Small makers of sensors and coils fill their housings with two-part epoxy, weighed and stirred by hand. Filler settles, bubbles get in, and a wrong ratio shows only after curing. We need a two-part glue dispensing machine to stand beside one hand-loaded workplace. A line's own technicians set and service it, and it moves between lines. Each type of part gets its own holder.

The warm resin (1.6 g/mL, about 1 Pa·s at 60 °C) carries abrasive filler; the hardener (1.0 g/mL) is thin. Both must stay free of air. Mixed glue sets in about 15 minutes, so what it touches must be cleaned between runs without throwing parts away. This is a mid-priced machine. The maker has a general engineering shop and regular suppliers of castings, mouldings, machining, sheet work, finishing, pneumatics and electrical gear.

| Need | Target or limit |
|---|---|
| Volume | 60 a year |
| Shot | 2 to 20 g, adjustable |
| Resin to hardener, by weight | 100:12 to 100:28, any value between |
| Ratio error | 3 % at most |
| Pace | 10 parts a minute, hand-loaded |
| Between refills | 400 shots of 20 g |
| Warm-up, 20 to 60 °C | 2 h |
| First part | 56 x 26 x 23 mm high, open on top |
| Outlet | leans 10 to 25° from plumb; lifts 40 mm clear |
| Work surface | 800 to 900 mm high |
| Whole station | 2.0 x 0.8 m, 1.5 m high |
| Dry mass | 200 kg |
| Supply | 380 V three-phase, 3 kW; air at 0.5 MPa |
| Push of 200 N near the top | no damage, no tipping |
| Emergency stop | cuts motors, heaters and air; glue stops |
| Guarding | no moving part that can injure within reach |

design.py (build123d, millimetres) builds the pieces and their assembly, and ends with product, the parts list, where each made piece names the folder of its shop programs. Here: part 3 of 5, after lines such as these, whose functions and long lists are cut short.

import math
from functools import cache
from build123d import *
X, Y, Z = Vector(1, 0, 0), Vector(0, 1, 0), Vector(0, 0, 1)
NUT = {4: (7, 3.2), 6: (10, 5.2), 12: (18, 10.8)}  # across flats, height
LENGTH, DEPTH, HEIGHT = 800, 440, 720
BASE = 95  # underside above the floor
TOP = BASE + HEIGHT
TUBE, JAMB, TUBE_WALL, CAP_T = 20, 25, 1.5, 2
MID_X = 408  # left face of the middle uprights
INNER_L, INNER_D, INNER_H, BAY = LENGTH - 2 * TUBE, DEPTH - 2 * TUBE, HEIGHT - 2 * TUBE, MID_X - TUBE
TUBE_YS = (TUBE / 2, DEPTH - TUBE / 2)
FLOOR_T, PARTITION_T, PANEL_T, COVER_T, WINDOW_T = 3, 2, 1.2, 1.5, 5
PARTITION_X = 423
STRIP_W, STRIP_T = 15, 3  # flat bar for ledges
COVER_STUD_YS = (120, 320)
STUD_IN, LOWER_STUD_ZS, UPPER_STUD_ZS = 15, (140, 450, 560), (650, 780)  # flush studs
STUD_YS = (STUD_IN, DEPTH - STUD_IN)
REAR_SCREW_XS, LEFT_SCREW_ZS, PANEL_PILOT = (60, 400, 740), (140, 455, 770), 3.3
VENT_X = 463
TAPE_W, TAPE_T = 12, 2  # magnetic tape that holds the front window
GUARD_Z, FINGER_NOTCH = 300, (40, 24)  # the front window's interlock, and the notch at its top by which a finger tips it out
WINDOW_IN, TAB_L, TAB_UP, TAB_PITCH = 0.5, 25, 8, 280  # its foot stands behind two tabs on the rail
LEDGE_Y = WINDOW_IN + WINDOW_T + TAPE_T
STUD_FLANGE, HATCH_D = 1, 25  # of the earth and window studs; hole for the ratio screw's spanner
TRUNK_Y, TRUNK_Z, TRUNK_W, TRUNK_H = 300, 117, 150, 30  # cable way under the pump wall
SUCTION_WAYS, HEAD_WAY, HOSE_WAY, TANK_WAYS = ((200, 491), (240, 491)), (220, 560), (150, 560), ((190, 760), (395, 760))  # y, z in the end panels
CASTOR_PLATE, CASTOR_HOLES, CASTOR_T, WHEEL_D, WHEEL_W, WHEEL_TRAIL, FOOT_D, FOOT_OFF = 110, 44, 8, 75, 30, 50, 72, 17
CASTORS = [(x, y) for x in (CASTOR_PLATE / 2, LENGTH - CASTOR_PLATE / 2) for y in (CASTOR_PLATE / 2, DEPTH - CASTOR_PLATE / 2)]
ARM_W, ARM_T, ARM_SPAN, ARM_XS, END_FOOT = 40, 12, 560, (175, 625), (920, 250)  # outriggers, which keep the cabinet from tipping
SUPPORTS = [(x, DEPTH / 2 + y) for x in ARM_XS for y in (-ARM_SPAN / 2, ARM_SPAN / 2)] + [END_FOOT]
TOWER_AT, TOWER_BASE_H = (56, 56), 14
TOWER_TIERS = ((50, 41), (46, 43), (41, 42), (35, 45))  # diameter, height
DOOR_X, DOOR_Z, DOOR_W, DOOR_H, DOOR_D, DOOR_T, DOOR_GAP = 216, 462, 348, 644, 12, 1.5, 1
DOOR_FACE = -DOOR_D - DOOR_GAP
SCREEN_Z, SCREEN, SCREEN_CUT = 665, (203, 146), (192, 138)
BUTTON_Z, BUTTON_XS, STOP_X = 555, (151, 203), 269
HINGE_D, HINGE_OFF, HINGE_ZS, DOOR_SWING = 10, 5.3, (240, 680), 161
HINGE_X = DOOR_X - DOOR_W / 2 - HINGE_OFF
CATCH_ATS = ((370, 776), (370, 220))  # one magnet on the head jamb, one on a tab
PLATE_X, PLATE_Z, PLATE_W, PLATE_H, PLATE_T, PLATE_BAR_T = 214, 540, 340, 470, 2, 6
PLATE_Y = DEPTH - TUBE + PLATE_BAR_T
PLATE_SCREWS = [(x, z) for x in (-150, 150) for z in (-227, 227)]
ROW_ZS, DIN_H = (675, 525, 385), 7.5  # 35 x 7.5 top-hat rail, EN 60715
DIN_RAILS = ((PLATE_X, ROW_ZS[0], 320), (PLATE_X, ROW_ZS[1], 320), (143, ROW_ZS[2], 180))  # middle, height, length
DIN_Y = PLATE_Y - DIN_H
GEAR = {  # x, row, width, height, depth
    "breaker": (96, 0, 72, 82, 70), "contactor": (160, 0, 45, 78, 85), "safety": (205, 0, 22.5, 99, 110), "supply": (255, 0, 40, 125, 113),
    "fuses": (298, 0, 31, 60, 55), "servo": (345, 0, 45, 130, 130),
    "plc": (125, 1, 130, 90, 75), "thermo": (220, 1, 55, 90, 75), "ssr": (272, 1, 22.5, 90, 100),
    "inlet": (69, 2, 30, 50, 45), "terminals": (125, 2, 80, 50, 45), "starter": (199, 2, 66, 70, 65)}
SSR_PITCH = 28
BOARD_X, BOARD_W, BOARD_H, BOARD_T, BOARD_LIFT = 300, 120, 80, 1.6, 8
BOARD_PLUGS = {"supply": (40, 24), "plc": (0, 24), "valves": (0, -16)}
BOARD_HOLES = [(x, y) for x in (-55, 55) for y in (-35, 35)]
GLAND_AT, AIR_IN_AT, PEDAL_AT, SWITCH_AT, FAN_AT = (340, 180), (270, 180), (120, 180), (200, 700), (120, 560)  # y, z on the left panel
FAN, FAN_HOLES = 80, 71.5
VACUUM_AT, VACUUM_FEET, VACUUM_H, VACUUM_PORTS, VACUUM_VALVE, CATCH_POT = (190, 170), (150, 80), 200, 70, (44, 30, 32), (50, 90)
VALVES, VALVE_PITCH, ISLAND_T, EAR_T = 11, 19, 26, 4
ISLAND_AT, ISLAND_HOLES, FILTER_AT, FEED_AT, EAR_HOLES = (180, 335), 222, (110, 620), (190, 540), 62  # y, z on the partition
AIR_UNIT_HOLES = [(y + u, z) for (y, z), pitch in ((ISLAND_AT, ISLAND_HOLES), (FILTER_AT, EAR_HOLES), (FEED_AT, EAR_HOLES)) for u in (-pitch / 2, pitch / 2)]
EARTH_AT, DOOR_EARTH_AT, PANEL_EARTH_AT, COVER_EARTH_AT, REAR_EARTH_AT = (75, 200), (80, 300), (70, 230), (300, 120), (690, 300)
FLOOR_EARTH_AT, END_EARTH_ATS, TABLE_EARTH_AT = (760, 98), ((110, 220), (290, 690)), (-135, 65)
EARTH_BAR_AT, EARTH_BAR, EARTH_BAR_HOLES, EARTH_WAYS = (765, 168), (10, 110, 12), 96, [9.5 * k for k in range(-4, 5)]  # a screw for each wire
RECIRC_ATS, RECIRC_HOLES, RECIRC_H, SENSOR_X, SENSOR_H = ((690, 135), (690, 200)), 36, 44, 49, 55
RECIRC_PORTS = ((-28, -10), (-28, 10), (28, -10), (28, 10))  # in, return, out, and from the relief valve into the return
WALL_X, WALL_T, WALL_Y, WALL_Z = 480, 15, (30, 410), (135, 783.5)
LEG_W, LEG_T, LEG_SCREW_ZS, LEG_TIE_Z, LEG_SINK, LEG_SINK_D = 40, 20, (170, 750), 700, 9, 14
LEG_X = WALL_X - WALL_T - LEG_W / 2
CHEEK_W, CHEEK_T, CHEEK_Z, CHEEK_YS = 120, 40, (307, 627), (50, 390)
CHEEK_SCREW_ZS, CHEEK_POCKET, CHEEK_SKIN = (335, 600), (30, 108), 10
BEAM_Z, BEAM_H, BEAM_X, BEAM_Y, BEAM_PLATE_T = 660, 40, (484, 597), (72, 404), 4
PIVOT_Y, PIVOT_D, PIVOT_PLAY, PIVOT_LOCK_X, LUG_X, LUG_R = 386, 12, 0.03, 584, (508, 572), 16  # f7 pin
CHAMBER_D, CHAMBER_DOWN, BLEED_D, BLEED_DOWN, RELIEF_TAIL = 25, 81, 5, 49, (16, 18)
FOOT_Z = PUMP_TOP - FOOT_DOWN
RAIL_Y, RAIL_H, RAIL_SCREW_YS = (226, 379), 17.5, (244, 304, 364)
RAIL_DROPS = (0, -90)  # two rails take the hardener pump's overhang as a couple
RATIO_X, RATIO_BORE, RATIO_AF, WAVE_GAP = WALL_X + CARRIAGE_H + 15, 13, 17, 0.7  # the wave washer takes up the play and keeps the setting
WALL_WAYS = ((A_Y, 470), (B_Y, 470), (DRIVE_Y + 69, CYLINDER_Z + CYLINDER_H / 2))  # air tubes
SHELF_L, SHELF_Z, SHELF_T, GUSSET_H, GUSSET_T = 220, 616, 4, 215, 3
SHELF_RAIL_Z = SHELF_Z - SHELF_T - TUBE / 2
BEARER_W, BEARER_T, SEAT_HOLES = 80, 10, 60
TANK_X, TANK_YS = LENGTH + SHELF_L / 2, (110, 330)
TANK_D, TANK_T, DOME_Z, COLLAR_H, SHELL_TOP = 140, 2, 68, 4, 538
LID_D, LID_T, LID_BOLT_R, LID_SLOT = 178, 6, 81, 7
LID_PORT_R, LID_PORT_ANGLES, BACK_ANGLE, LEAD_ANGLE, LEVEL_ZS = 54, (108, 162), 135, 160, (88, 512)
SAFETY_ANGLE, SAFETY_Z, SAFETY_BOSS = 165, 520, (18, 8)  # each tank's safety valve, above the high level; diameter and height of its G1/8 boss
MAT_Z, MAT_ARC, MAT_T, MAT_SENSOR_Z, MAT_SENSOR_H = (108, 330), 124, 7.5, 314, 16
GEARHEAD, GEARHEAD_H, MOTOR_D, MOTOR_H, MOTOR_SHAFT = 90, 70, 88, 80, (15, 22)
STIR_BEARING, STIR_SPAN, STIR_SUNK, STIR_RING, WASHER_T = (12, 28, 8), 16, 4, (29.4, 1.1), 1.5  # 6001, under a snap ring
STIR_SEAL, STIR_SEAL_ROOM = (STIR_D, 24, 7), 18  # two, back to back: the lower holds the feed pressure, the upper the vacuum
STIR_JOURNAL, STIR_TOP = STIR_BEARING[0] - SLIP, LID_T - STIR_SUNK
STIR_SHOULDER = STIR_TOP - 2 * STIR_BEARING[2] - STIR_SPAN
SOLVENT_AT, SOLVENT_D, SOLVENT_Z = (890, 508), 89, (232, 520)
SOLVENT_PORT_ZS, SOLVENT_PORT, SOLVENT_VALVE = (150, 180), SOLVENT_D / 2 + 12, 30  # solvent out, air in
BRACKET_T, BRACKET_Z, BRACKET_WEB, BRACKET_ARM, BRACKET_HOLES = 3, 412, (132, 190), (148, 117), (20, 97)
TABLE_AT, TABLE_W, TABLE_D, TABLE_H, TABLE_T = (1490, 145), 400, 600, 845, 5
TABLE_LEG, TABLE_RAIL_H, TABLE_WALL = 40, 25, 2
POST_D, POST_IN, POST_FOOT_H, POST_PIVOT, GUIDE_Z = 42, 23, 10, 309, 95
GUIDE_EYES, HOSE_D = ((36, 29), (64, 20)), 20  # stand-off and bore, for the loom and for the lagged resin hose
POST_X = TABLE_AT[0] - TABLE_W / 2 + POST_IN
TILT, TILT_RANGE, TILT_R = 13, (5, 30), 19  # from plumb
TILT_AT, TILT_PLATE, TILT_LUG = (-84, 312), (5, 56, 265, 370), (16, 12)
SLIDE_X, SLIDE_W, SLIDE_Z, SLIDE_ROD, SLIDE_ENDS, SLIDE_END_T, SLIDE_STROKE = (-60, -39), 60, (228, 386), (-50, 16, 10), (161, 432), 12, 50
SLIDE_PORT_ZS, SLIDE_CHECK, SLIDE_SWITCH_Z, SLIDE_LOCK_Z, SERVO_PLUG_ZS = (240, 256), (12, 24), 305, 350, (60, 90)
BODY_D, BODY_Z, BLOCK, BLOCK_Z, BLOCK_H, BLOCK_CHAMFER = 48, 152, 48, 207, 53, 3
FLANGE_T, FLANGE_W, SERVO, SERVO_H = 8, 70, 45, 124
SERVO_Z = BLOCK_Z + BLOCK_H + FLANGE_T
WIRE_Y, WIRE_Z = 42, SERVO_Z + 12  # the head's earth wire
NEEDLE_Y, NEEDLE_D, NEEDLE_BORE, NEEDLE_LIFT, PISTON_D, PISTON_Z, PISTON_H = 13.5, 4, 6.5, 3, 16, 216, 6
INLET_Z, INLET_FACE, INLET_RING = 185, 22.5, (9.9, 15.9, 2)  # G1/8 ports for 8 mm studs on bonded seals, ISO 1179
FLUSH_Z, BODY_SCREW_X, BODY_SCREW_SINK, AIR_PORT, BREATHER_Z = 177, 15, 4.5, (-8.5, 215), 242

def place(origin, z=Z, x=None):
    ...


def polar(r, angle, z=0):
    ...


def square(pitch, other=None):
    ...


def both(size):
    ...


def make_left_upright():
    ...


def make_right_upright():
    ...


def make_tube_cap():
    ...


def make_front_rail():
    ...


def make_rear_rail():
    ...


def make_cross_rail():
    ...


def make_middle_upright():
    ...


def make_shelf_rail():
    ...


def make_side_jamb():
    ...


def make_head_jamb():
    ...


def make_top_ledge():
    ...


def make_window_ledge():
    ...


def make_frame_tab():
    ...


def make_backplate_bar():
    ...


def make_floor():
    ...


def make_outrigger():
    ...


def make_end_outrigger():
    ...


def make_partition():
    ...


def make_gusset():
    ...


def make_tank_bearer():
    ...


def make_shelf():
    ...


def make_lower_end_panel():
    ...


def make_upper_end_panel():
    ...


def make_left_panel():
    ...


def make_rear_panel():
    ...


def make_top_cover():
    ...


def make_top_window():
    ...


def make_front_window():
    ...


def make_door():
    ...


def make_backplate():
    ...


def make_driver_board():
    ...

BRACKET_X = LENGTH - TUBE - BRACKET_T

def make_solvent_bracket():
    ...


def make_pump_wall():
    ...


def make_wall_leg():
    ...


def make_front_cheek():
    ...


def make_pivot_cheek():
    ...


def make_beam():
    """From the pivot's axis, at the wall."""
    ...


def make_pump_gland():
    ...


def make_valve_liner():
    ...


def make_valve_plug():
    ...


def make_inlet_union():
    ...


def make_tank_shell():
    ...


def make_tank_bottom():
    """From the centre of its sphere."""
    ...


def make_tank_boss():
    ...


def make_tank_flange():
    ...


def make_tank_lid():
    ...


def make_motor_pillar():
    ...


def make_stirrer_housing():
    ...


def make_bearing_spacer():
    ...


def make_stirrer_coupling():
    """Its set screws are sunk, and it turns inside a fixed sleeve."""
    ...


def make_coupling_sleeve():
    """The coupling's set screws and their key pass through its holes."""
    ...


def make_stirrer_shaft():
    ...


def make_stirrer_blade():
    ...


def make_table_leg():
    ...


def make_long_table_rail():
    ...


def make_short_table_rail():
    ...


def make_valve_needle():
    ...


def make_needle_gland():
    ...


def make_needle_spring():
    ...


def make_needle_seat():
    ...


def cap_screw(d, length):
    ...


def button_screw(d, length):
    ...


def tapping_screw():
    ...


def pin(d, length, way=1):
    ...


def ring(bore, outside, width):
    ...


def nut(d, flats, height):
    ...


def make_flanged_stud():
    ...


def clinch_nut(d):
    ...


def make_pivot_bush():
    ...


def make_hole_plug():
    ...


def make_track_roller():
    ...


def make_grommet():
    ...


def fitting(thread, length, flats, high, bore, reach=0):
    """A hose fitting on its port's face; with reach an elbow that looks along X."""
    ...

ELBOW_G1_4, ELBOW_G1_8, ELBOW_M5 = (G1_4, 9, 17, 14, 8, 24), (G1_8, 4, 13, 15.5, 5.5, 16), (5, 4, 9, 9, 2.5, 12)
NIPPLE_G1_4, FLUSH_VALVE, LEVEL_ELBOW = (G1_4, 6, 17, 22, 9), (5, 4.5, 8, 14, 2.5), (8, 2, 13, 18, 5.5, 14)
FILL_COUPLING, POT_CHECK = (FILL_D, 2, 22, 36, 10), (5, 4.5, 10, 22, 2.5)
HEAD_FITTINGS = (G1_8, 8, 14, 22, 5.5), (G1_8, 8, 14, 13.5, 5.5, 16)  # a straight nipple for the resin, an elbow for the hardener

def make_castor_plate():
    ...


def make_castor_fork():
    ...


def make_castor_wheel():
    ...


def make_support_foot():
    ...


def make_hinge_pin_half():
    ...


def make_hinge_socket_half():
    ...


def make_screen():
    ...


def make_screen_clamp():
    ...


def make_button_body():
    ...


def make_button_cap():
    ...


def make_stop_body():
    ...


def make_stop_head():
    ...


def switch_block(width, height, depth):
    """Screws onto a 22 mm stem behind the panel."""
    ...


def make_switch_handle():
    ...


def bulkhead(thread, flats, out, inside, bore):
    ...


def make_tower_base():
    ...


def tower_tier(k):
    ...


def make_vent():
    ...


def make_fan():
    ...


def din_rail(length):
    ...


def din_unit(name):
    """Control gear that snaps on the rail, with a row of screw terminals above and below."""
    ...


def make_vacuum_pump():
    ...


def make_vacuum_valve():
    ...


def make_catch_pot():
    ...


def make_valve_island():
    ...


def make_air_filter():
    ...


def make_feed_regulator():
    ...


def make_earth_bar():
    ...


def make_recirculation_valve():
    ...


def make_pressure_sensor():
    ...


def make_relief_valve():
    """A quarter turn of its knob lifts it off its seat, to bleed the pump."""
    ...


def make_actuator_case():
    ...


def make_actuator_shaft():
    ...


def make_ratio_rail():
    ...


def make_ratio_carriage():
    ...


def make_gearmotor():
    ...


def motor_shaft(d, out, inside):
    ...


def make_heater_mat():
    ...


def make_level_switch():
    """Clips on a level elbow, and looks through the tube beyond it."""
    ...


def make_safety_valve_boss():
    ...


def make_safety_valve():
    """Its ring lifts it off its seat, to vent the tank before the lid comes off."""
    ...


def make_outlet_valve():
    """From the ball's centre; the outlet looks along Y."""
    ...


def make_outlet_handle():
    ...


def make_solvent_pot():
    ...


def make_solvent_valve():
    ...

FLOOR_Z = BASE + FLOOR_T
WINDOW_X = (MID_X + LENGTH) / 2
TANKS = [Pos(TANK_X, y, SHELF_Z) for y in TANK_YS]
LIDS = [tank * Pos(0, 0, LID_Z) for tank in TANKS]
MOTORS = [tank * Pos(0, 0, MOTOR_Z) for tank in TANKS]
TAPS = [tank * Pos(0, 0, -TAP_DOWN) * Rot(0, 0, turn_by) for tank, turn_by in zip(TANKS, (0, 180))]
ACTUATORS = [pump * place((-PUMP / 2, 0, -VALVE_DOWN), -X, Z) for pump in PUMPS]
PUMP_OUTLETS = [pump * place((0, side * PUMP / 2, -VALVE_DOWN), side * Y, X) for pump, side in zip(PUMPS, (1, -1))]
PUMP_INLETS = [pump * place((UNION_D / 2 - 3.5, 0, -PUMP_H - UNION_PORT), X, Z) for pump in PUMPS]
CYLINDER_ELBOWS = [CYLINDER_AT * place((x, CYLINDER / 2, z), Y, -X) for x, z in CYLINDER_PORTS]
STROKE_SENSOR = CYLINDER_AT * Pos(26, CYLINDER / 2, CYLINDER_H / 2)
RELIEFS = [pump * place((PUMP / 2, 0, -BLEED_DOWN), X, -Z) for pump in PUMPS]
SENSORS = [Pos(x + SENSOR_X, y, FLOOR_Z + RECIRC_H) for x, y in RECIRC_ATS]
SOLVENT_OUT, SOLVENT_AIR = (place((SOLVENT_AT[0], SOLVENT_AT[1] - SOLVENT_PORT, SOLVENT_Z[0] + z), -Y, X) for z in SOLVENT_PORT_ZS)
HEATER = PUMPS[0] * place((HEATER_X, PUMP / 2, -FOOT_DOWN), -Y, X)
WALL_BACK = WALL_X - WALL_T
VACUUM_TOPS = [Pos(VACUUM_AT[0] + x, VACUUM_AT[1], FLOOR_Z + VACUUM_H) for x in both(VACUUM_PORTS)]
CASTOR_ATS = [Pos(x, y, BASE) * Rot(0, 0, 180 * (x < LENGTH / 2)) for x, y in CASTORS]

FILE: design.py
AXLE = place((WHEEL_TRAIL, 0, WHEEL_D / 2 - BASE), Y)
TOWER = Pos(*TOWER_AT, TOP)
TIER_ZS = [TOWER_BASE_H + sum(h for _, h in TOWER_TIERS[:k]) for k in range(4)]
TABLE = Pos(*TABLE_AT, TABLE_H)
TABLE_RAIL_Z = -TABLE_T - TABLE_RAIL_H / 2
POST_AT = Pos(POST_X, TABLE_AT[1], TABLE_H + POST_FOOT_H)
GUIDE = POST_AT * place(polar(POST_D / 2, BACK_ANGLE, GUIDE_Z), polar(1, BACK_ANGLE), Z)
PIVOT = POST_AT * Pos(0, 0, POST_PIVOT)
HEAD = PIVOT * Rot(0, -TILT, 0) * Pos(-TILT_AT[0], 0, -TILT_AT[1])
NEEDLES = [HEAD * Pos(0, y, 0) for y in (NEEDLE_Y, -NEEDLE_Y)]
HEAD_INLETS = [HEAD * place((0, side * (INLET_FACE + INLET_RING[2]), INLET_Z), side * Y, -X) for side in (1, -1)]
SLIDE_VALVE = HEAD * place((SLIDE_ROD[0], SLIDE_W / 2, SLIDE_PORT_ZS[1]), Y, -X)
HEAD_AIR = HEAD * place((AIR_PORT[0], BLOCK / 2, AIR_PORT[1]), Y, -X)
HEAD_FLUSH = HEAD * place(polar(BODY_D / 2, BACK_ANGLE, FLUSH_Z), polar(1, BACK_ANGLE), Z)
LID_ELBOWS = [lid * place(polar(LID_PORT_R, angle, LID_T), Z, polar(1, BACK_ANGLE)) for lid in LIDS for angle in LID_PORT_ANGLES]
LEVEL_ELBOWS = [tank * place(polar(TANK_D / 2, BACK_ANGLE, z), polar(1, BACK_ANGLE), way) for tank in TANKS for z, way in zip(LEVEL_ZS, (Z, -Z))]
SAFETY_PORTS = [tank * place(polar(TANK_D / 2, SAFETY_ANGLE, SAFETY_Z), polar(1, SAFETY_ANGLE), Z) for tank in TANKS]


def on_door(x, z, depth=0):
    return place((x, DOOR_FACE + depth, z), -Y, X)


def on_left(at, depth=0):
    return place((depth - PANEL_T, *at), -X, -Y)


def on_partition(at):
    return place((PARTITION_X, *at), -X, -Y)


def on_rail(name, k=0):
    return place((GEAR[name][0] + k * SSR_PITCH, DIN_Y, ROW_ZS[GEAR[name][1]]), -Y, X)


BOARD = place((BOARD_X, PLATE_Y + PLATE_T - BOARD_LIFT - 2, ROW_ZS[2]), -Y, X)
END_STUDS = [(y, z) for zs in (LOWER_STUD_ZS, UPPER_STUD_ZS) for y in STUD_YS for z in zs]
COVER_STUDS = [(x, y) for x in (TUBE + STRIP_W / 2, MID_X - STRIP_W / 2) for y in COVER_STUD_YS]
LEDGE_XS = (MID_X + TUBE + STRIP_W / 2, LENGTH - TUBE - STRIP_W / 2)
WINDOW_STUDS = [Pos(x, y, TOP - WINDOW_T) for x in LEDGE_XS for y in COVER_STUD_YS]
EARTHS = {  # an earth stud on each piece of metal that can be touched
    "Door-1": on_door(*DOOR_EARTH_AT, DOOR_T), "Left panel-1": on_left(PANEL_EARTH_AT, PANEL_T), "Floor-1": place((*FLOOR_EARTH_AT, FLOOR_Z), -Z, X),
    "Top cover-1": Pos(*COVER_EARTH_AT, TOP - COVER_T), "Rear panel-1": place((REAR_EARTH_AT[0], DEPTH, REAR_EARTH_AT[1]), Y, X),
    "Lower end panel-1": place((LENGTH, *END_EARTH_ATS[0]), X, Y), "Upper end panel-1": place((LENGTH, *END_EARTH_ATS[1]), X, Y), "Table top-1": TABLE * Pos(*TABLE_EARTH_AT, -TABLE_T)}
TANK_EARTHS = [tank * place(polar(TANK_D / 2, LEAD_ANGLE, LEVEL_ZS[0]), polar(-1, LEAD_ANGLE), Z) for tank in TANKS]


def spot(frame, x=0, y=0, z=0):
    return (frame * Pos(x, y, z)).position


def heading(frame, way):
    return spot(frame, *way) - spot(frame)


# ---------------------------------------------------------------- cable ways
def cable(d, finish, *corners, start=(), end=()):
    """Straight runs with bends of over three diameters. start, end: (body, points) for an end that moves."""
    corners = [Vector(c) for c in corners]
    ways = [(b - a).normalized() for a, b in zip(corners, corners[1:])]
    points = [(corners[0], ways[0])]
    for corner, before, after in zip(corners[1:], ways, ways[1:]):
        back = (3.2 * d + 0.5) * math.tan(math.radians(before.get_angle(after)) / 2) + 0.5
        points += [(corner - before * back, before), (corner + after * back, after)]
    points.append((corners[-1], ways[-1]))
    owners = ["frame"] * len(points)
    if start:
        owners[:start[1]] = [start[0]] * start[1]
    if end:
        owners[-end[1]:] = [end[0]] * end[1]
    return {"d": d, "finish": finish, "through": [[body, [round(v, 2) for v in p], [round(v, 4) for v in w]] for body, (p, w) in zip(owners, points)]}


def terminal(name, side, dx=0, out=14, k=0):
    return spot(on_rail(name, k), dx, side * GEAR[name][3] / 2, out)


def to(point, x=None, y=None, z=None):
    return Vector(point.X if x is None else x, point.Y if y is None else y, point.Z if z is None else z)


def link(a, b, z):
    """From one terminal to another along a lane at height z."""
    return a, to(a, z=z), to(b, z=z), b


def drop(a, z, x, low):
    """From a terminal along its lane, and down beside the gear."""
    return a, to(a, z=z), to(a, x=x, z=z), to(a, x=x, z=low)


def lane(k):
    return TRUNK_Y - 66 + 11 * (k % 13), TRUNK_Z - 6 + 12 * (k // 13)


def trunk(k, source, x):
    """Down to the floor, under the pump wall, and on to x."""
    y, z = lane(k)
    return *source, (source[-1].X, y, z + 50), (source[-1].X, y, z), (x, y, z)


def to_tank(tank, offset, x):
    """Up behind the end panel and out through a tank's grommet."""
    y, z = TANK_WAYS[tank][0] + offset[0], TANK_WAYS[tank][1] + offset[1]
    return (x, y, z - 120), (x, y, z), (LENGTH + 32, y, z)


def under_shelf(offset, x):
    """Up behind the end panel, and out through the head's grommet."""
    y, z = HEAD_WAY[0] + offset[0], HEAD_WAY[1] + offset[1]
    return (x, y, z - 130), (x, y, z), (LENGTH + SHELF_L + 40, y, z)


def to_head(offset, *points):
    """Across to the table, up through the guide on the post, and down to the head in an arch that gives slack for its stroke and its tilt."""
    eye = spot(GUIDE, 0, 0, GUIDE_EYES[0][0]) + Vector(-offset[1], offset[0], 0)
    z, over = HEAD_WAY[1] + offset[1], points[0] + Z * 80
    return (eye.X - 90, eye.Y, z), to(eye, z=z), eye + Z * 45, to(eye, x=min(eye.X, over.X - 50), z=over.Z), over, *points


def mouth(frame, size):
    """Where a hose leaves a fitting."""
    return spot(frame, size[5], 0, size[3]) if len(size) > 5 else spot(frame, 0, 0, size[3])


def island_port(k, side, second=0):
    return spot(on_partition(ISLAND_AT), VALVE_PITCH * (VALVES // 2 - k), 35 * side, 8 + 10 * second)

def wiring():
    grey, black, blue, clear, earth = "grey plastic", "black rubber", "#3c78dc plastic", "white plastic", "#9ac820 plastic"
    over, upper, middle, under = ROW_ZS[0] + 85, ROW_ZS[0] - 88, ROW_ZS[1] - 72, ROW_ZS[2] - 135
    left, right = 38, 392
    board = lambda plug: spot(BOARD, *BOARD_PLUGS[plug], BOARD_T)
    switch = lambda side: spot(on_left(SWITCH_AT, PANEL_T), 0, side * 25, -40)
    source = lambda name, dx, out=14, z=under: (terminal(name, -1, dx, out), to(terminal(name, -1, dx, out), z=z))
    stud = Vector(PARTITION_X - 1, *EARTH_AT)
    lug = lambda at, x=0, y=0: spot(at, x, y, -STUD_FLANGE - 2)
    bar = lambda k, z=170: tuple(Vector(EARTH_BAR_AT[0], EARTH_BAR_AT[1] + EARTH_WAYS[k], high) for high in (FLOOR_Z + EARTH_BAR[2], z))
    dump = spot(on_partition(FILTER_AT), -47, 15, 27)
    island_plug = spot(on_partition(ISLAND_AT), -ISLAND_HOLES / 2 - 8, -15, 16)
    cord = terminal("inlet", -1, 0, 22)
    lines = [
        # mains
        cable(10, black, (-260, GLAND_AT[0], 5), (-150, GLAND_AT[0], 5), (-90, *GLAND_AT), (cord.X, *GLAND_AT), to(cord, z=290), cord),
        cable(7, black, terminal("inlet", 1, -6, 26), to(terminal("inlet", 1, -6, 26), z=436), to(switch(-1), z=500), switch(-1)),
        cable(7, black, switch(1), to(switch(1), z=over), to(terminal("breaker", 1), z=over), terminal("breaker", 1)),
        cable(5, black, *link(terminal("breaker", -1, 16), terminal("contactor", -1, -10), upper + 20)),
        cable(4, black, *link(terminal("breaker", -1, -10, 26), terminal("fuses", -1, -12, 26), upper)),
        cable(4, black, *link(terminal("fuses", 1, -12, 20), terminal("supply", 1, 0, 20), over)),
        cable(5, black, *link(terminal("contactor", 1, 0, 30), terminal("fuses", 1, 4, 30), over + 4)),
        cable(4, black, *link(terminal("fuses", -1, 12), terminal("servo", -1, 0), upper)),
        cable(5, black, *link(terminal("fuses", -1, 4, 34), terminal("ssr", 1, 0, 34, 3), upper + 2)),
        *[cable(3, black, *link(terminal("ssr", 1, 0, 60, k), terminal("ssr", 1, 0, 72, k + 1), upper)) for k in range(3)],
        cable(4, black, *drop(terminal("fuses", -1, -4, 20), upper - 6, left, middle), to(terminal("starter", 1, -20, 44), z=middle), terminal("starter", 1, -20, 44)),
        # earth: from the cord's terminal to the earth terminals and on to the earth bar, one wire under each screw
        cable(3, earth, *link(terminal("inlet", 1, 6), terminal("terminals", 1, -26), ROW_ZS[2] + 45)),
        cable(3, earth, *source("terminals", -36, 24, 270), (40, PANEL_EARTH_AT[0], 270), spot(on_left(PANEL_EARTH_AT, PANEL_T + 2), 0, 4)),
        cable(3, earth, *source("terminals", -30, 24, 285), (28, 320, 285), (28, 320, 785), to(lug(EARTHS["Top cover-1"]), z=785), lug(EARTHS["Top cover-1"], 4)),
        cable(3, earth, *source("terminals", -24, 24, 250), (60, 90, 250), (390, 90, 250), to(stud, x=412, z=240), stud + Vector(-1, 0, 6)),
        cable(3, earth, *source("terminals", -18, 24, 235), (52, 300, 235), (52, 90, 200), (110, 60, 160), (DOOR_EARTH_AT[0], 40, 250), spot(on_door(*DOOR_EARTH_AT, DOOR_T + 2), 0, -4), end=("door", 2)),
        cable(3, earth, *trunk(0, source("terminals", -12, 24), EARTH_BAR_AT[0]), (EARTH_BAR_AT[0], lane(0)[0], 150), *bar(8, 150)[::-1]),
        cable(3, earth, *bar(0, 140), to(lug(EARTHS["Floor-1"], 0, -4), z=140), lug(EARTHS["Floor-1"], 0, -4)),
        cable(3, earth, *bar(1, 150), (785, END_EARTH_ATS[0][0], 190), lug(EARTHS["Lower end panel-1"], 0, -4)),
        cable(3, earth, *bar(3), *under_shelf((-1, -10.5), 775), to(lug(EARTHS["Table top-1"], 4), z=HEAD_WAY[1]), lug(EARTHS["Table top-1"], 4)),
        cable(3, earth, *bar(5), (785, END_EARTH_ATS[1][0], 300), (785, END_EARTH_ATS[1][0], 650), lug(EARTHS["Upper end panel-1"], 0, -4)),
        cable(3, earth, *bar(7), (772, 420, 200), (REAR_EARTH_AT[0], 425, 260), lug(EARTHS["Rear panel-1"], 0, 4)),
        *[cable(3, earth, *bar(4 + 2 * n), *to_tank(n, (0, -11), 758)[:2], (LENGTH + 24, TANK_WAYS[n][0], TANK_WAYS[n][1] - 11), spot(at, 24, 0, -14), lug(at, 4)) for n, at in enumerate(TANK_EARTHS)],
        # 24 V and signals
        cable(3, blue, *link(terminal("supply", -1, 10, 38), terminal("plc", 1, 50, 38), upper)),
        cable(3, blue, *drop(terminal("supply", -1, 0, 84), upper - 4, left + 8, middle - 4), to(terminal("terminals", 1, -8, 24), z=middle - 4), terminal("terminals", 1, -8, 24)),
        cable(3, blue, *link(terminal("supply", 1, -10, 60), terminal("safety", 1, 0, 60), over)),
        cable(3, blue, *link(terminal("safety", -1, 0, 54), terminal("contactor", -1, 12, 54), upper + 18)),
        cable(3, blue, *drop(terminal("safety", -1, 0, 68), upper, right + 10, ROW_ZS[2] + 28), to(board("supply"), y=DIN_Y - 68), board("supply")),
        cable(3, blue, terminal("safety", -1, 6, 90), to(terminal("safety", -1, 6, 90), z=upper), (390, 250, upper), to(dump, y=250), dump),
        cable(3, grey, *drop(terminal("safety", -1, 0, 40), upper - 8, left + 14, middle - 8), to(terminal("terminals", 1, 6, 20), z=middle - 8), terminal("terminals", 1, 6, 20)),
        cable(3, grey, *link(terminal("safety", -1, -6, 8), terminal("plc", 1, 42, 8), upper)),
        cable(4, grey, *link(terminal("plc", 1, 35, 50), terminal("servo", -1, -12, 50), upper + 3)),
        cable(3, grey, *link(terminal("plc", -1, 55, 40), terminal("thermo", -1, -15, 40), middle + 8)),
        cable(3, grey, *link(terminal("thermo", -1, 15, 52), terminal("ssr", -1, 0, 52), middle + 8)),
        cable(3, grey, *link(terminal("plc", -1, 20, 26), terminal("starter", 1, 20, 26), middle)),
        cable(4, grey, *link(terminal("plc", -1, -45), terminal("terminals", 1, 20), middle)),
        cable(5, grey, terminal("plc", -1, 40, 54), to(terminal("plc", -1, 40, 54), z=middle - 6), to(board("plc"), y=DIN_Y - 54, z=middle - 6), to(board("plc"), y=DIN_Y - 54), board("plc")),
        cable(5, grey, board("valves"), board("valves") - Y * 50, to(island_plug, y=335), island_plug),
        cable(4, grey, spot(TOWER, 0, 0, -14), spot(TOWER, 0, 0, -45), (90, 300, TOP - 45), (75, 330, upper + 10), to(terminal("plc", 1, -55, 50), z=upper + 10), terminal("plc", 1, -55, 50)),
        *[cable(1.5, colour, spot(on_left(FAN_AT, PANEL_T), -FAN / 2, dz, -14), (left - 24, 300, FAN_AT[1] + dz), to(goal, x=left - 6, z=upper), to(goal, z=upper), goal)
          for colour, dz, goal in (("red plastic", 4, terminal("supply", -1, -8, 26)), ("black plastic", -4, terminal("supply", -1, -14, 20)))],
        cable(5, grey, spot(on_left(PEDAL_AT), 0, 0, -16), (66, *PEDAL_AT), (66, 300, 215), *source("terminals", 0, 14, 215)[::-1]),
        cable(6, black, *source("starter", -22, 14, 260), (156, 270, 260), (156, 270, FLOOR_Z + 72), (156, VACUUM_AT[1] + 50, FLOOR_Z + 72)),
    ]
    # the door's loom
    for k, (x, z, deep, goal) in enumerate(((DOOR_X, SCREEN_Z - 40, 30, terminal("plc", 1, -30, 50)), (BUTTON_XS[0], BUTTON_Z, 30, terminal("plc", 1, -15, 50)),
                                            (BUTTON_XS[1], BUTTON_Z, 30, terminal("safety", -1, -6, 90)), (STOP_X, BUTTON_Z, 48 + DOOR_T, terminal("safety", -1, 0, 82)))):
        back, run = spot(on_door(x, z, deep)), 72 + 6 * k
        lines.append(cable(4, grey, back, to(back, y=58), (run, 58, upper + 5 * k), (run, 270 - 6 * k, upper + 5 * k), to(goal, y=290, z=upper + 4), to(goal, z=upper + 4), goal, start=("door", 4)))
    # air supply, and the short lines through the partition
    inlet, outlet = (spot(on_partition(FILTER_AT), side * 25, 0, 27) for side in (-1, 1))
    lines.append(cable(8, blue, spot(on_left(AIR_IN_AT), 0, 0, -16), (75, *AIR_IN_AT), (75, AIR_IN_AT[0], 330), (340, AIR_IN_AT[0], 420), to(inlet, x=350, y=240, z=600), to(inlet, y=200), inlet))
    lines.append(cable(8, blue, outlet, to(outlet, y=50), (410, 60, 480), to(island_port(0, 1), z=440), island_port(0, 1)))
    feed = spot(on_partition(FEED_AT), 25, 0, 27)
    lines.append(cable(4, blue, island_port(4, 1), to(island_port(4, 1), z=430), to(feed, y=148, z=490), to(feed, y=148), feed))
    for k, elbow in enumerate(CYLINDER_ELBOWS):
        port, end, x, y, z = island_port(9, 1, 1 - k), mouth(elbow, ELBOW_G1_4), 394 - 9 * k, WALL_WAYS[2][0] - 5, WALL_WAYS[2][1] - 5 + 10 * k
        lines.append(cable(6, blue, port, to(port, z=420), (x, y, 490), (x, y, z), (440, y, z), to(end, x=490), end))
    end, goal, y = spot(STROKE_SENSOR, 0, 12), terminal("plc", 1, 12, 56), WALL_WAYS[2][0] + 7
    lines.append(cable(3, grey, end, to(end, y=y), to(end, x=370, y=y), (370, y, upper + 12), to(goal, y=y, z=upper + 12), to(goal, z=upper + 12), goal))
    for n, (actuator, (y, z)) in enumerate(zip(ACTUATORS, WALL_WAYS)):
        moves = ("pump B", 3) if n else ()
        for k, along in enumerate((16, 30)):
            port, end = island_port(2 + 8 * n, 1, 1 - k), spot(actuator, 30, 0, along)
            lines.append(cable(4, blue, end, to(end, z=z + 6 - 8 * k), (395 + 8 * k, y, z + 6 - 8 * k), to(port, z=410), port, start=moves))
        end, goal = spot(actuator, 30, 0, 43), terminal("plc", -1, 8 * n, 58)
        lines.append(cable(3, grey, end, to(end, z=z - 10), (370, y, z - 10), (300, 322 - 8 * n, z - 10), to(goal, y=322 - 8 * n, z=z - 10), to(goal, z=z - 10), goal, start=moves))
    # under the pump wall
    heat = lambda k: drop(terminal("ssr", -1, 0, 70 - 6 * k, k), middle, right - 14 + 8 * k, 260)
    air = lambda k, second=0: (island_port(k, -1, second), to(island_port(k, -1, second), z=270), Vector(404 - 7 * k - 20 * second, island_port(k, -1).Y + 30, 230))
    heater, guard = spot(HEATER, 0, 0, -8), Vector(LEDGE_XS[1], LEDGE_Y + 31, GUARD_Z)
    lines.append(cable(4, black, *trunk(13, heat(2), 620), (620, 200, 200), to(heater, y=200, z=260), to(heater, y=200), heater))
    lines.append(cable(3, grey, *trunk(1, source("terminals", 10), 776), (776, lane(1)[0], 250), to(guard, y=80), guard))
    for n, (tank, motor) in enumerate(zip(TANKS, MOTORS)):
        lead = [spot(motor, *polar(r, LEAD_ANGLE, GEARHEAD_H + 26)) for r in (112, MOTOR_D / 2 + 10)]
        lines.append(cable(6, black, *trunk(9 + n, source("starter", 16 * n), 748), *to_tank(n, (6, -5), 748), to(lead[0], z=900), *lead))
        lead = [spot(tank, *polar(r, LEAD_ANGLE, MAT_SENSOR_Z)) for r in (106, TANK_D / 2 + MAT_SENSOR_H)]
        lines.append(cable(5, black, *trunk(24 + n, heat(n), 698), *to_tank(n, (-6, 6), 698), to(lead[0], z=840), *lead))
        low, high = ([spot(elbow, 20, side * y, LEVEL_ELBOW[3] + 6) for y in (9, 26)] for elbow, side in zip(LEVEL_ELBOWS[2 * n:2 * n + 2], (1, -1)))
        lines.append(cable(3, grey, *trunk(11 + n, source("plc", -50 + 8 * n, 58), 706), *to_tank(n, (0, 11), 706), to(high[1] + Y * 8, z=1000), high[1] + Y * 8, high[0]))
        lines.append(cable(3, grey, *(at - Z * 8 for at in high), *low[::-1]))
        suck, back = (mouth(elbow, ELBOW_G1_8) for elbow in LID_ELBOWS[2 * n:2 * n + 2])
        pot = spot(VACUUM_TOPS[n], 0, 0, VACUUM_VALVE[2] + CATCH_POT[1])
        lines.append(cable(6, clear, *trunk(7 + n, (pot, pot + Z * 30, Vector(300 + 12 * n, 256, pot.Z + 30), Vector(300 + 12 * n, 256, 240)), 728), *to_tank(n, (5, 6), 728), to(suck + polar(42, BACK_ANGLE), z=900), suck + polar(42, BACK_ANGLE), suck))
        fed, pilot = (spot(VACUUM_TOPS[n], x, VACUUM_VALVE[1] / 2, VACUUM_VALVE[2] / 2) for x in (-10, 10))
        feed = spot(on_partition(FEED_AT), -25, 12 - 24 * n, 27)
        lines.append(cable(4, blue, feed, feed + Y * 20, (330, 232, feed.Z - 60), to(fed, y=232), fed))
        lines.append(cable(4, blue, *air(n)[:2], (330, 222 - 8 * n, 290), to(pilot, y=222 - 8 * n), pilot))
        inlet, bypass, outlet, relief = (Vector(RECIRC_ATS[n][0] + x, RECIRC_ATS[n][1] + y, FLOOR_Z + 58) for x, y in RECIRC_PORTS)
        lines.append(cable(8, clear, bypass, to(bypass, z=230), *to_tank(n, (-5, -4), 716), to(back + polar(36, BACK_ANGLE), z=960), back + polar(36, BACK_ANGLE), back))
        pilot = Vector(*RECIRC_ATS[n], FLOOR_Z + 84)
        lines.append(cable(4, blue, *trunk(2 + n, air(3 + n), 690), (690, lane(2 + n)[0], 230 - 15 * n), to(pilot, z=230 - 15 * n), pilot))
        sensor = spot(SENSORS[n], 0, 0, SENSOR_H)
        lines.append(cable(3, grey, *trunk(4 + n, source("plc", -34 + 8 * n, 58), sensor.X), (sensor.X, lane(4 + n)[0], 235 - 15 * n), to(sensor, z=235 - 15 * n), sensor))
        # the fluid: tank to pump, pump to recirculation valve, and on to the head; PTFE in stainless braid behind the pumps
        tail, nipple, (y, z) = spot(TAPS[n], 0, 35), mouth(PUMP_INLETS[n], NIPPLE_G1_4), SUCTION_WAYS[n]
        lines.append(cable(16, clear, tail, (TANK_X, y, z), (745, y, z), to(nipple, x=680), nipple, end=("pump B", 1) if n else ()))
        out = mouth(PUMP_OUTLETS[n], ELBOW_G1_4)
        by_suction = ([], []) if n else ([(inlet.X, 100, 340), (inlet.X, 100, 280)], [(690, 190, 300)])
        lines.append(cable(8, clear, out, to(out, x=inlet.X), *by_suction[0], to(inlet, z=230), inlet, start=("pump B", 1) if n else ()))
        out = spot(RELIEFS[n], RELIEF_TAIL[1], 0, RELIEF_TAIL[0])
        lines.append(cable(6, clear, out, to(out, z=390), *by_suction[1], to(relief, z=230), relief, start=("pump B", 1) if n else ()))
        end = mouth(HEAD_INLETS[n], HEAD_FITTINGS[n])
        if n:
            behind = [spot(HEAD, x, y, INLET_Z) for x, y in ((-110, 42), (-66, 30))] + [end - heading(HEAD, X) * 50]
            lines.append(cable(6, clear, outlet, to(outlet, z=260), *under_shelf((-6, -5), 762), *to_head((-6, -5), *behind, end), end=("head", 7)))
        else:  # the resin hose, with its heating tape and lagging, has a grommet and an eye of its own, and a loop behind the post
            eye, (y, z) = spot(GUIDE, 0, 0, GUIDE_EYES[1][0]), HOSE_WAY
            lines.append(cable(HOSE_D, black, outlet, to(outlet, z=300), to(outlet, y=y, z=420), to(outlet, y=y, z=z), (LENGTH + SHELF_L + 40, y, z), to(eye, z=700),
                               eye + Z * 150, eye + Vector(27, 145, 130), end + Y * 160, end, end=("head", 2)))
            lines.append(cable(4, black, *trunk(14, heat(3), 634), (634, 200, 190), (634, 96, 190), outlet + Vector(0, -29, -6), outlet + Vector(0, -7, -6)))
        lines.append(cable(8, "clear", *(mouth(elbow, LEVEL_ELBOW) for elbow in LEVEL_ELBOWS[2 * n:2 * n + 2])))
    # to the head
    through = lambda offset, x, *points: (*under_shelf(offset, x), *to_head(offset, *(spot(HEAD, *p) for p in points)))
    for k, z in enumerate(SERVO_PLUG_ZS):
        plug = [(x, y, SERVO_Z + z) for x, y in ((-110 - 8 * k, 62), (-11, 62), (-11, SERVO / 2 + 16))]
        lines.append(cable(5, black, *trunk(22 + k, drop(terminal("servo", -1, 8, 100 + 12 * k), upper - 2, right + 6 * k, 260), 753 - 13 * k), *through(((8, 3), (3, 8))[k], 753 - 13 * k, *plug), end=("head", 5)))
    case = [(x, y, WIRE_Z) for x, y in ((-112, WIRE_Y), (-10, WIRE_Y), (-10, SERVO / 2))]
    lines.append(cable(3, earth, *bar(2), *through((-9, -1), 744, *case), end=("head", 5)))
    lines.append(cable(3, grey, *trunk(6, source("plc", -18, 58), 734), *through((6, -4), 734, *((x, SLIDE_W / 2 + 3, SLIDE_SWITCH_Z) for x in (-120, SLIDE_ROD[0] - 6))), end=("tilt", 3)))
    ports = (((-105, 54), (SLIDE_ROD[0], 54), (SLIDE_ROD[0], SLIDE_W / 2 + 8)), ((-95, 48), (SLIDE_ROD[0] - SLIDE_CHECK[0] / 2, 48)))
    for k, (port, z) in enumerate(zip(ports, SLIDE_PORT_ZS)):
        lines.append(cable(4, blue, *trunk(19 + k, air(5, k), 757 + 7 * k), *through(((-3, 9), (-8, 4))[k], 757 + 7 * k, *((x, y, z) for x, y in port)), end=("tilt", 2 * len(port) - 1)))
    x, y, z = AIR_PORT[0] - ELBOW_M5[5], BLOCK / 2 + ELBOW_M5[3], AIR_PORT[1]
    lines.append(cable(4, blue, *trunk(21, air(6), 768), *through((1, 2), 768, (-90, 68, z), (x - 16, 68, z), (x - 16, y, z), (x, y, z)), end=("head", 7)))
    solvent, end = spot(SOLVENT_OUT, 0, 0, SOLVENT_VALVE), mouth(HEAD_FLUSH, FLUSH_VALVE)
    lines.append(cable(4, clear, solvent, to(solvent, y=395), (960, 395, 520), under_shelf((-3.5, 3.5), 0)[2], *to_head((-3.5, 3.5), spot(HEAD, -90, 50, FLUSH_Z), end + heading(HEAD_FLUSH, Z) * 26, end), end=("head", 5)))
    # to the solvent pot, beside the hardener's suction hose: its air, the solvent valve's pilot, and the purge air
    pot, (pilot, purge) = mouth(SOLVENT_AIR, POT_CHECK), (spot(SOLVENT_OUT, -SOLVENT_VALVE / 2, 0, z) for z in (22, 8))
    for k, ends in enumerate(((to(pot, x=830, y=400), to(pot, y=400), pot), (to(pilot, x=838), pilot), (to(purge, x=846), purge))):
        _, y, z = Vector(0, *SUCTION_WAYS[1]) + Vector(0, 0, -10.5).rotate(Axis.X, 45 - 45 * k)
        lines.append(cable(4, blue, *trunk(18 - k, air((9, 7, 8)[k]), 772), (772, y, z - 60), (772, y, z), (ends[0].X, y, z), *ends))
    # the vacuum pump blows out through the vent
    vent, exhaust = Vector(VENT_X, TUBE_YS[1], TOP - 30), Vector(VACUUM_AT[0] + 110, VACUUM_AT[1], FLOOR_Z + 145)
    lines.append(cable(6, clear, *trunk(15, (exhaust, to(exhaust, x=326), Vector(326, 240, 220)), 645), (645, 428, 200), (645, 428, 740), to(vent, z=740), vent))
    return lines


if __name__ == "__main__":
    left_upright, right_upright = make_left_upright(), make_right_upright()
    cap, front_rail, rear_rail, cross_rail = make_tube_cap(), make_front_rail(), make_rear_rail(), make_cross_rail()
    middle_upright, shelf_rail, side_jamb, head_jamb, gusset = make_middle_upright(), make_shelf_rail(), make_side_jamb(), make_head_jamb(), make_gusset()
    top_ledge, window_ledge, backplate_bar, bearer = make_top_ledge(), make_window_ledge(), make_backplate_bar(), make_tank_bearer()
    castor_plate, castor_fork, castor_wheel = make_castor_plate(), make_castor_fork(), make_castor_wheel()
    hinge_pin, hinge_socket, button, button_cap = make_hinge_pin_half(), make_hinge_socket_half(), make_button_body(), make_button_cap()
    leg, roller, gland, liner, plug, union = make_wall_leg(), make_track_roller(), make_pump_gland(), make_valve_liner(), make_valve_plug(), make_inlet_union()
    actuator, actuator_shaft, recirculator, pressure_sensor = make_actuator_case(), make_actuator_shaft(), make_recirculation_valve(), make_pressure_sensor()
    relief_valve, ratio_rail, carriage, tab = make_relief_valve(), make_ratio_rail(), make_ratio_carriage(), make_frame_tab()
    vacuum_valve, catch_pot, level_switch = make_vacuum_valve(), make_catch_pot(), make_level_switch()
    safety_boss, safety_valve = make_safety_valve_boss(), make_safety_valve()
    shell, bottom, boss, tank_flange, lid, pillar = make_tank_shell(), make_tank_bottom(), make_tank_boss(), make_tank_flange(), make_tank_lid(), make_motor_pillar()
    housing, spacer, coupling, shaft, blade = make_stirrer_housing(), make_bearing_spacer(), make_stirrer_coupling(), make_stirrer_shaft(), make_stirrer_blade()
    gearmotor, gearmotor_shaft, mat, tap_body, tap_handle = make_gearmotor(), motor_shaft(*MOTOR_SHAFT, 30), make_heater_mat(), make_outlet_valve(), make_outlet_handle()
    table_leg, long_rail, short_rail = make_table_leg(), make_long_table_rail(), make_short_table_rail()
    outrigger, support_foot, coupling_sleeve = make_outrigger(), make_support_foot(), make_coupling_sleeve()
    needle, needle_gland, spring, seat = make_valve_needle(), make_needle_gland(), make_needle_spring(), make_needle_seat()
    tape = Box(TAPE_W, TAPE_T, INNER_H - 20)
    corners = [(x, y) for x in (TUBE / 2, LENGTH - TUBE / 2) for y in TUBE_YS]
    rail_zs = (BASE + TUBE / 2, TOP - TUBE / 2)
    table_corners = square(TABLE_W - TABLE_LEG, TABLE_D - TABLE_LEG)
    bearing_zs = (STIR_SHOULDER, STIR_TOP - STIR_BEARING[2])
    seal_z = STIR_SHOULDER - STIR_SEAL_ROOM
    rail_screws = [(y, FOOT_Z + drop) for drop in RAIL_DROPS for y in RAIL_SCREW_YS]

    assembly = Compound(children=[
        *[Pos(x, y, BASE) * left_upright for x, y in corners[:2]],  # Left upright
        *[place((x, y, BASE), Z, way) * right_upright for (x, y), way in zip(corners[2:], (X, -X))],  # Right upright
        *[Pos(x, y, TOP - CAP_T) * cap for x, y in corners],  # Tube cap
        *[place((LENGTH + SHELF_L - CAP_T, y, SHELF_RAIL_Z), X, Y) * cap for y in TUBE_YS],  # Tube cap
        *[place((TUBE, TUBE_YS[0], z), X, Y) * front_rail for z in rail_zs],  # Front rail
        *[place((TUBE, TUBE_YS[1], z), X, Y) * rear_rail for z in rail_zs],  # Rear rail
        *[place((x, TUBE, z), Y, X) * cross_rail for x in (TUBE / 2, LENGTH - TUBE / 2) for z in rail_zs],  # Cross rail
        place((MID_X + TUBE / 2, TUBE, rail_zs[1]), Y, X) * cross_rail,  # Cross rail
        *[place((LENGTH + x, TUBE, SHELF_RAIL_Z), Y, X) * cross_rail for x in (TUBE / 2, SHELF_L - TUBE / 2)],  # Cross rail
        *[Pos(MID_X + TUBE / 2, y, BASE + TUBE) * middle_upright for y in TUBE_YS],  # Middle upright
        *[place((LENGTH, y, SHELF_RAIL_Z), X, Y) * shelf_rail for y in TUBE_YS],  # Shelf rail
        *[place((x, JAMB / 2, BASE + TUBE), Z, way) * side_jamb for x, way in ((TUBE + JAMB / 2, X), (MID_X - JAMB / 2, -X))],  # Side jamb
        *[place((TUBE, JAMB / 2, z), X, way) * head_jamb for z, way in ((BASE + TUBE + JAMB / 2, Z), (TOP - TUBE - JAMB / 2, -Z))],  # Head jamb
        *[place((x, TUBE, TOP - COVER_T - STRIP_T / 2), Y, X) * top_ledge for x in (TUBE + STRIP_W / 2, MID_X - STRIP_W / 2)],  # Top ledge
        *[place((x, TUBE, TOP - WINDOW_T - STUD_FLANGE - STRIP_T / 2), Y, X) * top_ledge for x in LEDGE_XS],  # Top ledge
        *[Pos(x, LEDGE_Y + STRIP_T / 2, BASE + TUBE) * window_ledge for x in LEDGE_XS],  # Window ledge
        *[place((WINDOW_X + x - TAB_L / 2, -STRIP_T / 2, BASE + TUBE + TAB_UP - STRIP_W / 2), X, Z) * tab for x in both(TAB_PITCH)],  # Frame tab
        place((MID_X - JAMB, STRIP_T / 2, CATCH_ATS[1][1]), -X, Z) * tab,  # Frame tab
        *[place((TUBE, PLATE_Y - PLATE_BAR_T / 2, PLATE_Z + z), X, Z) * backplate_bar for _, z in PLATE_SCREWS[:2]],  # Backplate bar
        Pos(0, 0, BASE) * make_floor(),  # Floor
        place((PARTITION_X, 0, 0), X, Y) * make_partition(),  # Partition
        *[place((LENGTH, y, SHELF_RAIL_Z - TUBE / 2), -Y, X) * gusset for y in (GUSSET_T, DEPTH)],  # Gusset
        *[tank * Pos(0, 0, -SHELF_T - BEARER_T) * bearer for tank in TANKS],  # Tank bearer
        Pos(LENGTH, 0, SHELF_Z - SHELF_T) * make_shelf(),  # Shelf
        *[tank * Pos(x, y) * button_screw(6, 12) for tank in TANKS for x, y in square(SEAT_HOLES)],  # Shelf screw
        *[at * castor_plate for at in CASTOR_ATS],  # Castor plate
        *[at * castor_fork for at in CASTOR_ATS],  # Castor fork
        *[at * AXLE * castor_wheel for at in CASTOR_ATS],  # Castor wheel
        *[Pos(x + u, y + v, FLOOR_Z) * cap_screw(8, 12) for x, y in CASTORS for u, v in square(CASTOR_HOLES)],  # Castor screw
        *[Pos(x, DEPTH / 2, BASE - ARM_T) * outrigger for x in ARM_XS],  # Outrigger
        Pos(ARM_XS[1] + ARM_W / 2, END_FOOT[1], BASE - ARM_T) * make_end_outrigger(),  # End outrigger
        *[Pos(x, y, 0) * support_foot for x, y in SUPPORTS],  # Support foot
        *[Pos(x, y, BASE) * nut(12, 18, 6) for x, y in SUPPORTS],  # Support foot nut

        place((LENGTH, 0, 0), X, Y) * make_lower_end_panel(),  # Lower end panel
        place((LENGTH, 0, 0), X, Y) * make_upper_end_panel(),  # Upper end panel
        place((-PANEL_T, 0, 0), X, Y) * make_left_panel(),  # Left panel
        *[place((LENGTH + PANEL_T, y, z), -X) * pin(4, 30) for y, z in END_STUDS],  # Panel stud
        *[place((BRACKET_X if y > TUBE and z in LOWER_STUD_ZS[1:] else LENGTH - TUBE, y, z), -X, Y) * nut(4, *NUT[4]) for y, z in END_STUDS],  # Panel nut
        *[on_left((y, z)) * tapping_screw() for y in TUBE_YS for z in LEFT_SCREW_ZS],  # Panel screw
        place((0, DEPTH + PANEL_T, 0), -Y, X) * make_rear_panel(),  # Rear panel
        place((RATIO_X, DEPTH + PANEL_T, FOOT_Z), Y) * make_hole_plug(),  # Hole plug
        *[place((x, DEPTH + PANEL_T, z), Y) * tapping_screw() for x in REAR_SCREW_XS for z in rail_zs],  # Panel screw
        Pos(0, 0, TOP - COVER_T) * make_top_cover(),  # Top cover
        *[place((x, y, TOP), -Z) * pin(4, 10) for x, y in COVER_STUDS],  # Cover stud
        *[place((x, y, TOP - COVER_T - STRIP_T), -Z, Y) * nut(4, *NUT[4]) for x, y in COVER_STUDS],  # Cover nut
        Pos(WINDOW_X, DEPTH / 2, TOP - WINDOW_T) * make_top_window(),  # Top window
        *[at * make_flanged_stud() for at in WINDOW_STUDS],  # Window stud
        *[at * Pos(0, 0, -STUD_FLANGE - STRIP_T - NUT[4][1]) * nut(4, *NUT[4]) for at in WINDOW_STUDS],  # Window nut
        place((WINDOW_X, WINDOW_IN + WINDOW_T, BASE + HEIGHT / 2), -Y, X) * make_front_window(),  # Front window
        *[Pos(x, LEDGE_Y - TAPE_T / 2, BASE + HEIGHT / 2) * tape for x in LEDGE_XS],  # Magnetic tape
        Location((LEDGE_XS[1], LEDGE_Y + 1, GUARD_Z), (-90, 0, 0)) * pin(8, 30),  # Guard switch
        place((LEDGE_XS[1], LEDGE_Y + STRIP_T, GUARD_Z), Y, X) * nut(8, 13, 6.8),  # Guard nut
        place((LEDGE_XS[1], LEDGE_Y + STRIP_T + 6.8, GUARD_Z), Y, X) * nut(8, 13, 4),  # Guard lock nut
        *[place((PARTITION_X, *at), X) * make_grommet() for at in WALL_WAYS],  # Grommet
        *[place((LENGTH - 0.4, *at), X) * make_grommet() for at in (*SUCTION_WAYS, HEAD_WAY, HOSE_WAY, *TANK_WAYS)],  # Grommet
        TOWER * make_tower_base(),  # Tower base
        TOWER * Pos(0, 0, TIER_ZS[0]) * tower_tier(0),  # Tower buzzer
        TOWER * Pos(0, 0, TIER_ZS[1]) * tower_tier(1),  # Tower white lamp
        TOWER * Pos(0, 0, TIER_ZS[2]) * tower_tier(2),  # Tower green lamp
        TOWER * Pos(0, 0, TIER_ZS[3]) * tower_tier(3),  # Tower red lamp
        TOWER * Pos(0, 0, -COVER_T - 6) * nut(22, 27, 6),  # Tower nut
        Pos(VENT_X, TUBE_YS[1], TOP) * make_vent(),  # Vent
        Pos(VENT_X, TUBE_YS[1], TOP - TUBE - 4) * nut(8, 13, 4),  # Vent nut

        place((DOOR_X, DOOR_FACE, DOOR_Z), Y, -X) * make_door(),  # Door
        *[Pos(HINGE_X, -HINGE_OFF, z) * hinge_pin for z in HINGE_ZS],  # Hinge pin half
        *[Pos(HINGE_X, -HINGE_OFF, z) * hinge_socket for z in HINGE_ZS],  # Hinge socket half
        *[on_door(*at, DOOR_T) * pin(10, -DOOR_FACE - DOOR_T, -1) for at in CATCH_ATS],  # Door magnet
        on_door(DOOR_X, SCREEN_Z) * make_screen(),  # Touch panel
        on_door(DOOR_X, SCREEN_Z) * make_screen_clamp(),  # Touch panel clamp
        *[on_door(x, BUTTON_Z) * button for x in BUTTON_XS],  # Button
        on_door(BUTTON_XS[0], BUTTON_Z) * button_cap,  # Shot cap
        on_door(BUTTON_XS[1], BUTTON_Z) * button_cap,  # Reset cap
        *[on_door(x, BUTTON_Z, DOOR_T + 5) * nut(16, 19, 5) for x in BUTTON_XS],  # Button nut
        on_door(STOP_X, BUTTON_Z) * make_stop_body(),  # Stop button body

        on_door(STOP_X, BUTTON_Z) * make_stop_head(),  # Stop button head
        on_door(STOP_X, BUTTON_Z, DOOR_T) * switch_block(30, 40, 48),  # Stop button contacts
        *[at * make_flanged_stud() for at in EARTHS.values()],  # Bonding stud
        *[at * make_flanged_stud() for at in TANK_EARTHS],  # Tank earth stud
        *[at * Pos(0, 0, -STUD_FLANGE - NUT[4][1]) * nut(4, *NUT[4]) for at in (*EARTHS.values(), *TANK_EARTHS)],  # Bonding nut

        on_left(SWITCH_AT) * make_switch_handle(),  # Main switch handle
        on_left(SWITCH_AT, PANEL_T) * switch_block(50, 50, 62),  # Main switch
        on_left(GLAND_AT) * bulkhead(20, 24, 24, 10, 10),  # Cord gland
        on_left(GLAND_AT, PANEL_T + 5) * nut(20, 24, 5),  # Cord gland nut
        on_left(AIR_IN_AT) * bulkhead(16, 19, 22, 16, 6),  # Air inlet
        on_left(PEDAL_AT) * bulkhead(16, 19, 9, 16, 2),  # Pedal socket
        *[on_left(at, PANEL_T + 5) * nut(16, 19, 5) for at in (AIR_IN_AT, PEDAL_AT)],  # Bulkhead nut
        place((0, *FAN_AT), X, Y) * make_fan(),  # Fan
        *[on_left(FAN_AT) * Pos(x, y) * button_screw(4, 30) for x, y in square(FAN_HOLES)],  # Fan screw
        *[on_left(FAN_AT, PANEL_T + 25 + NUT[4][1]) * Pos(x, y) * nut(4, *NUT[4]) for x, y in square(FAN_HOLES)],  # Fan nut
        place((PLATE_X, PLATE_Y + PLATE_T, PLATE_Z), -Y, X) * make_backplate(),  # Backplate
        *[place((PLATE_X + x, PLATE_Y + PLATE_T, PLATE_Z + z), Y) * button_screw(5, 8) for x, z in PLATE_SCREWS],  # Backplate screw
        *[place((x, DIN_Y, z), -Y, X) * din_rail(length) for x, z, length in DIN_RAILS[:2]],  # Mounting rail
        *[place((x, DIN_Y, z), -Y, X) * din_rail(length) for x, z, length in DIN_RAILS[2:]],  # Short mounting rail
        *[place((x + u, PLATE_Y - 1, z), -Y) * button_screw(4, 6) for x, z, length in DIN_RAILS for u in both(length - 30)],  # Mounting rail screw
        *[place((x + u, PLATE_Y + PLATE_T, z), Y) * clinch_nut(4) for x, z, length in DIN_RAILS for u in both(length - 30)],  # Mounting rail nut
        on_rail("breaker") * din_unit("breaker"),  # Breaker
        on_rail("contactor") * din_unit("contactor"),  # Contactor
        on_rail("safety") * din_unit("safety"),  # Safety relay
        on_rail("supply") * din_unit("supply"),  # Power supply
        on_rail("fuses") * din_unit("fuses"),  # Fuses
        on_rail("servo") * din_unit("servo"),  # Servo drive
        on_rail("plc") * din_unit("plc"),  # PLC
        on_rail("thermo") * din_unit("thermo"),  # Temperature module
        *[on_rail("ssr", k) * din_unit("ssr") for k in range(4)],  # Heater relay
        on_rail("terminals") * din_unit("terminals"),  # Terminals
        on_rail("inlet") * din_unit("inlet"),  # Inlet terminals
        on_rail("starter") * din_unit("starter"),  # Motor relays
        BOARD * make_driver_board(),  # Driver board
        *[BOARD * Pos(x, y, -BOARD_LIFT - 2) * ring(3, 4.2, BOARD_LIFT + 2) for x, y in BOARD_HOLES],  # Board standoff
        *[BOARD * Pos(x, y, BOARD_T) * button_screw(3, 6) for x, y in BOARD_HOLES],  # Board screw
        Pos(*VACUUM_AT, FLOOR_Z) * make_vacuum_pump(),  # Vacuum pump
        *[at * vacuum_valve for at in VACUUM_TOPS],  # Vacuum valve
        *[at * Pos(0, 0, VACUUM_VALVE[2]) * catch_pot for at in VACUUM_TOPS],  # Catch pot
        *[place((VACUUM_AT[0] + x, VACUUM_AT[1] + y, BASE), -Z) * button_screw(6, 12) for x, y in square(*VACUUM_FEET)],  # Vacuum pump screw
        on_partition(ISLAND_AT) * make_valve_island(),  # Valve island
        on_partition(FILTER_AT) * make_air_filter(),  # Air filter
        on_partition(FEED_AT) * make_feed_regulator(),  # Feed regulator
        *[place((PARTITION_X + PARTITION_T, *at), X) * clinch_nut(5) for at in AIR_UNIT_HOLES],  # Air unit nut
        *[on_partition(at) * Pos(0, 0, ISLAND_T) * button_screw(5, 30) for at in AIR_UNIT_HOLES[:2]],  # Valve island screw
        *[on_partition(at) * Pos(0, 0, EAR_T) * button_screw(5, 8) for at in AIR_UNIT_HOLES[2:]],  # Air unit screw
        *[Pos(x, y, FLOOR_Z) * recirculator for x, y in RECIRC_ATS],  # Recirculation valve
        *[place((x + u, y, BASE), -Z) * button_screw(5, 12) for x, y in RECIRC_ATS for u in both(RECIRC_HOLES)],  # Recirculation screw
        *[at * pressure_sensor for at in SENSORS],  # Pressure sensor
        Pos(*EARTH_BAR_AT, FLOOR_Z) * make_earth_bar(),  # Earth bar
        *[place((EARTH_BAR_AT[0], EARTH_BAR_AT[1] + v, BASE), -Z) * button_screw(5, 12) for v in both(EARTH_BAR_HOLES)],  # Earth bar screw
        place((PARTITION_X + PARTITION_T, *EARTH_AT), -X) * pin(6, 16),  # Earth stud
        on_partition(EARTH_AT) * nut(6, *NUT[6]),  # Earth nut
        place((BRACKET_X, DEPTH - TUBE, BRACKET_Z), X, Y) * make_solvent_bracket(),  # Solvent bracket
        Pos(*SOLVENT_AT, SOLVENT_Z[0]) * make_solvent_pot(),  # Solvent pot
        SOLVENT_OUT * make_solvent_valve(),  # Solvent valve
        SOLVENT_AIR * fitting(*POT_CHECK),  # Pot check valve
        *[place((SOLVENT_AT[0], DEPTH - TUBE + BRACKET_WEB[0] + 2 * BRACKET_T, BRACKET_Z + z), Y) * button_screw(6, 12) for z in BRACKET_HOLES],  # Solvent pot screw

        place((WALL_BACK, 0, 0), X, Y) * make_pump_wall(),  # Pump wall
        *[Pos(LEG_X, y, FLOOR_Z) * leg for y in CHEEK_YS],  # Wall leg
        *[place((WALL_BACK - LEG_W + LEG_SINK, y, z), -X) * cap_screw(8, 45) for y in CHEEK_YS for z in LEG_SCREW_ZS],  # Wall screw
        *[place((WALL_BACK - LEG_W + LEG_SINK, y, z), -X) * cap_screw(8, 65) for y in CHEEK_YS for z in CHEEK_SCREW_ZS],  # Cheek screw
        *[place((LEG_X, y, BASE), -Z) * cap_screw(8, 20) for y in CHEEK_YS],  # Leg screw
        *[on_partition((y, LEG_TIE_Z)) * button_screw(6, 12) for y in CHEEK_YS],  # Tie screw
        Pos(WALL_X, CHEEK_YS[0], CHEEK_Z[0]) * make_front_cheek(),  # Front cheek
        Pos(WALL_X, CHEEK_YS[1], CHEEK_Z[0]) * make_pivot_cheek(),  # Pivot cheek
        *[place((x, PIVOT_Y, BEAM_Z), way) * make_pivot_bush() for x, way in zip(LUG_X, (X, -X))],  # Pivot bush
        Pos(WALL_X, PIVOT_Y, BEAM_Z) * make_beam(),  # Beam
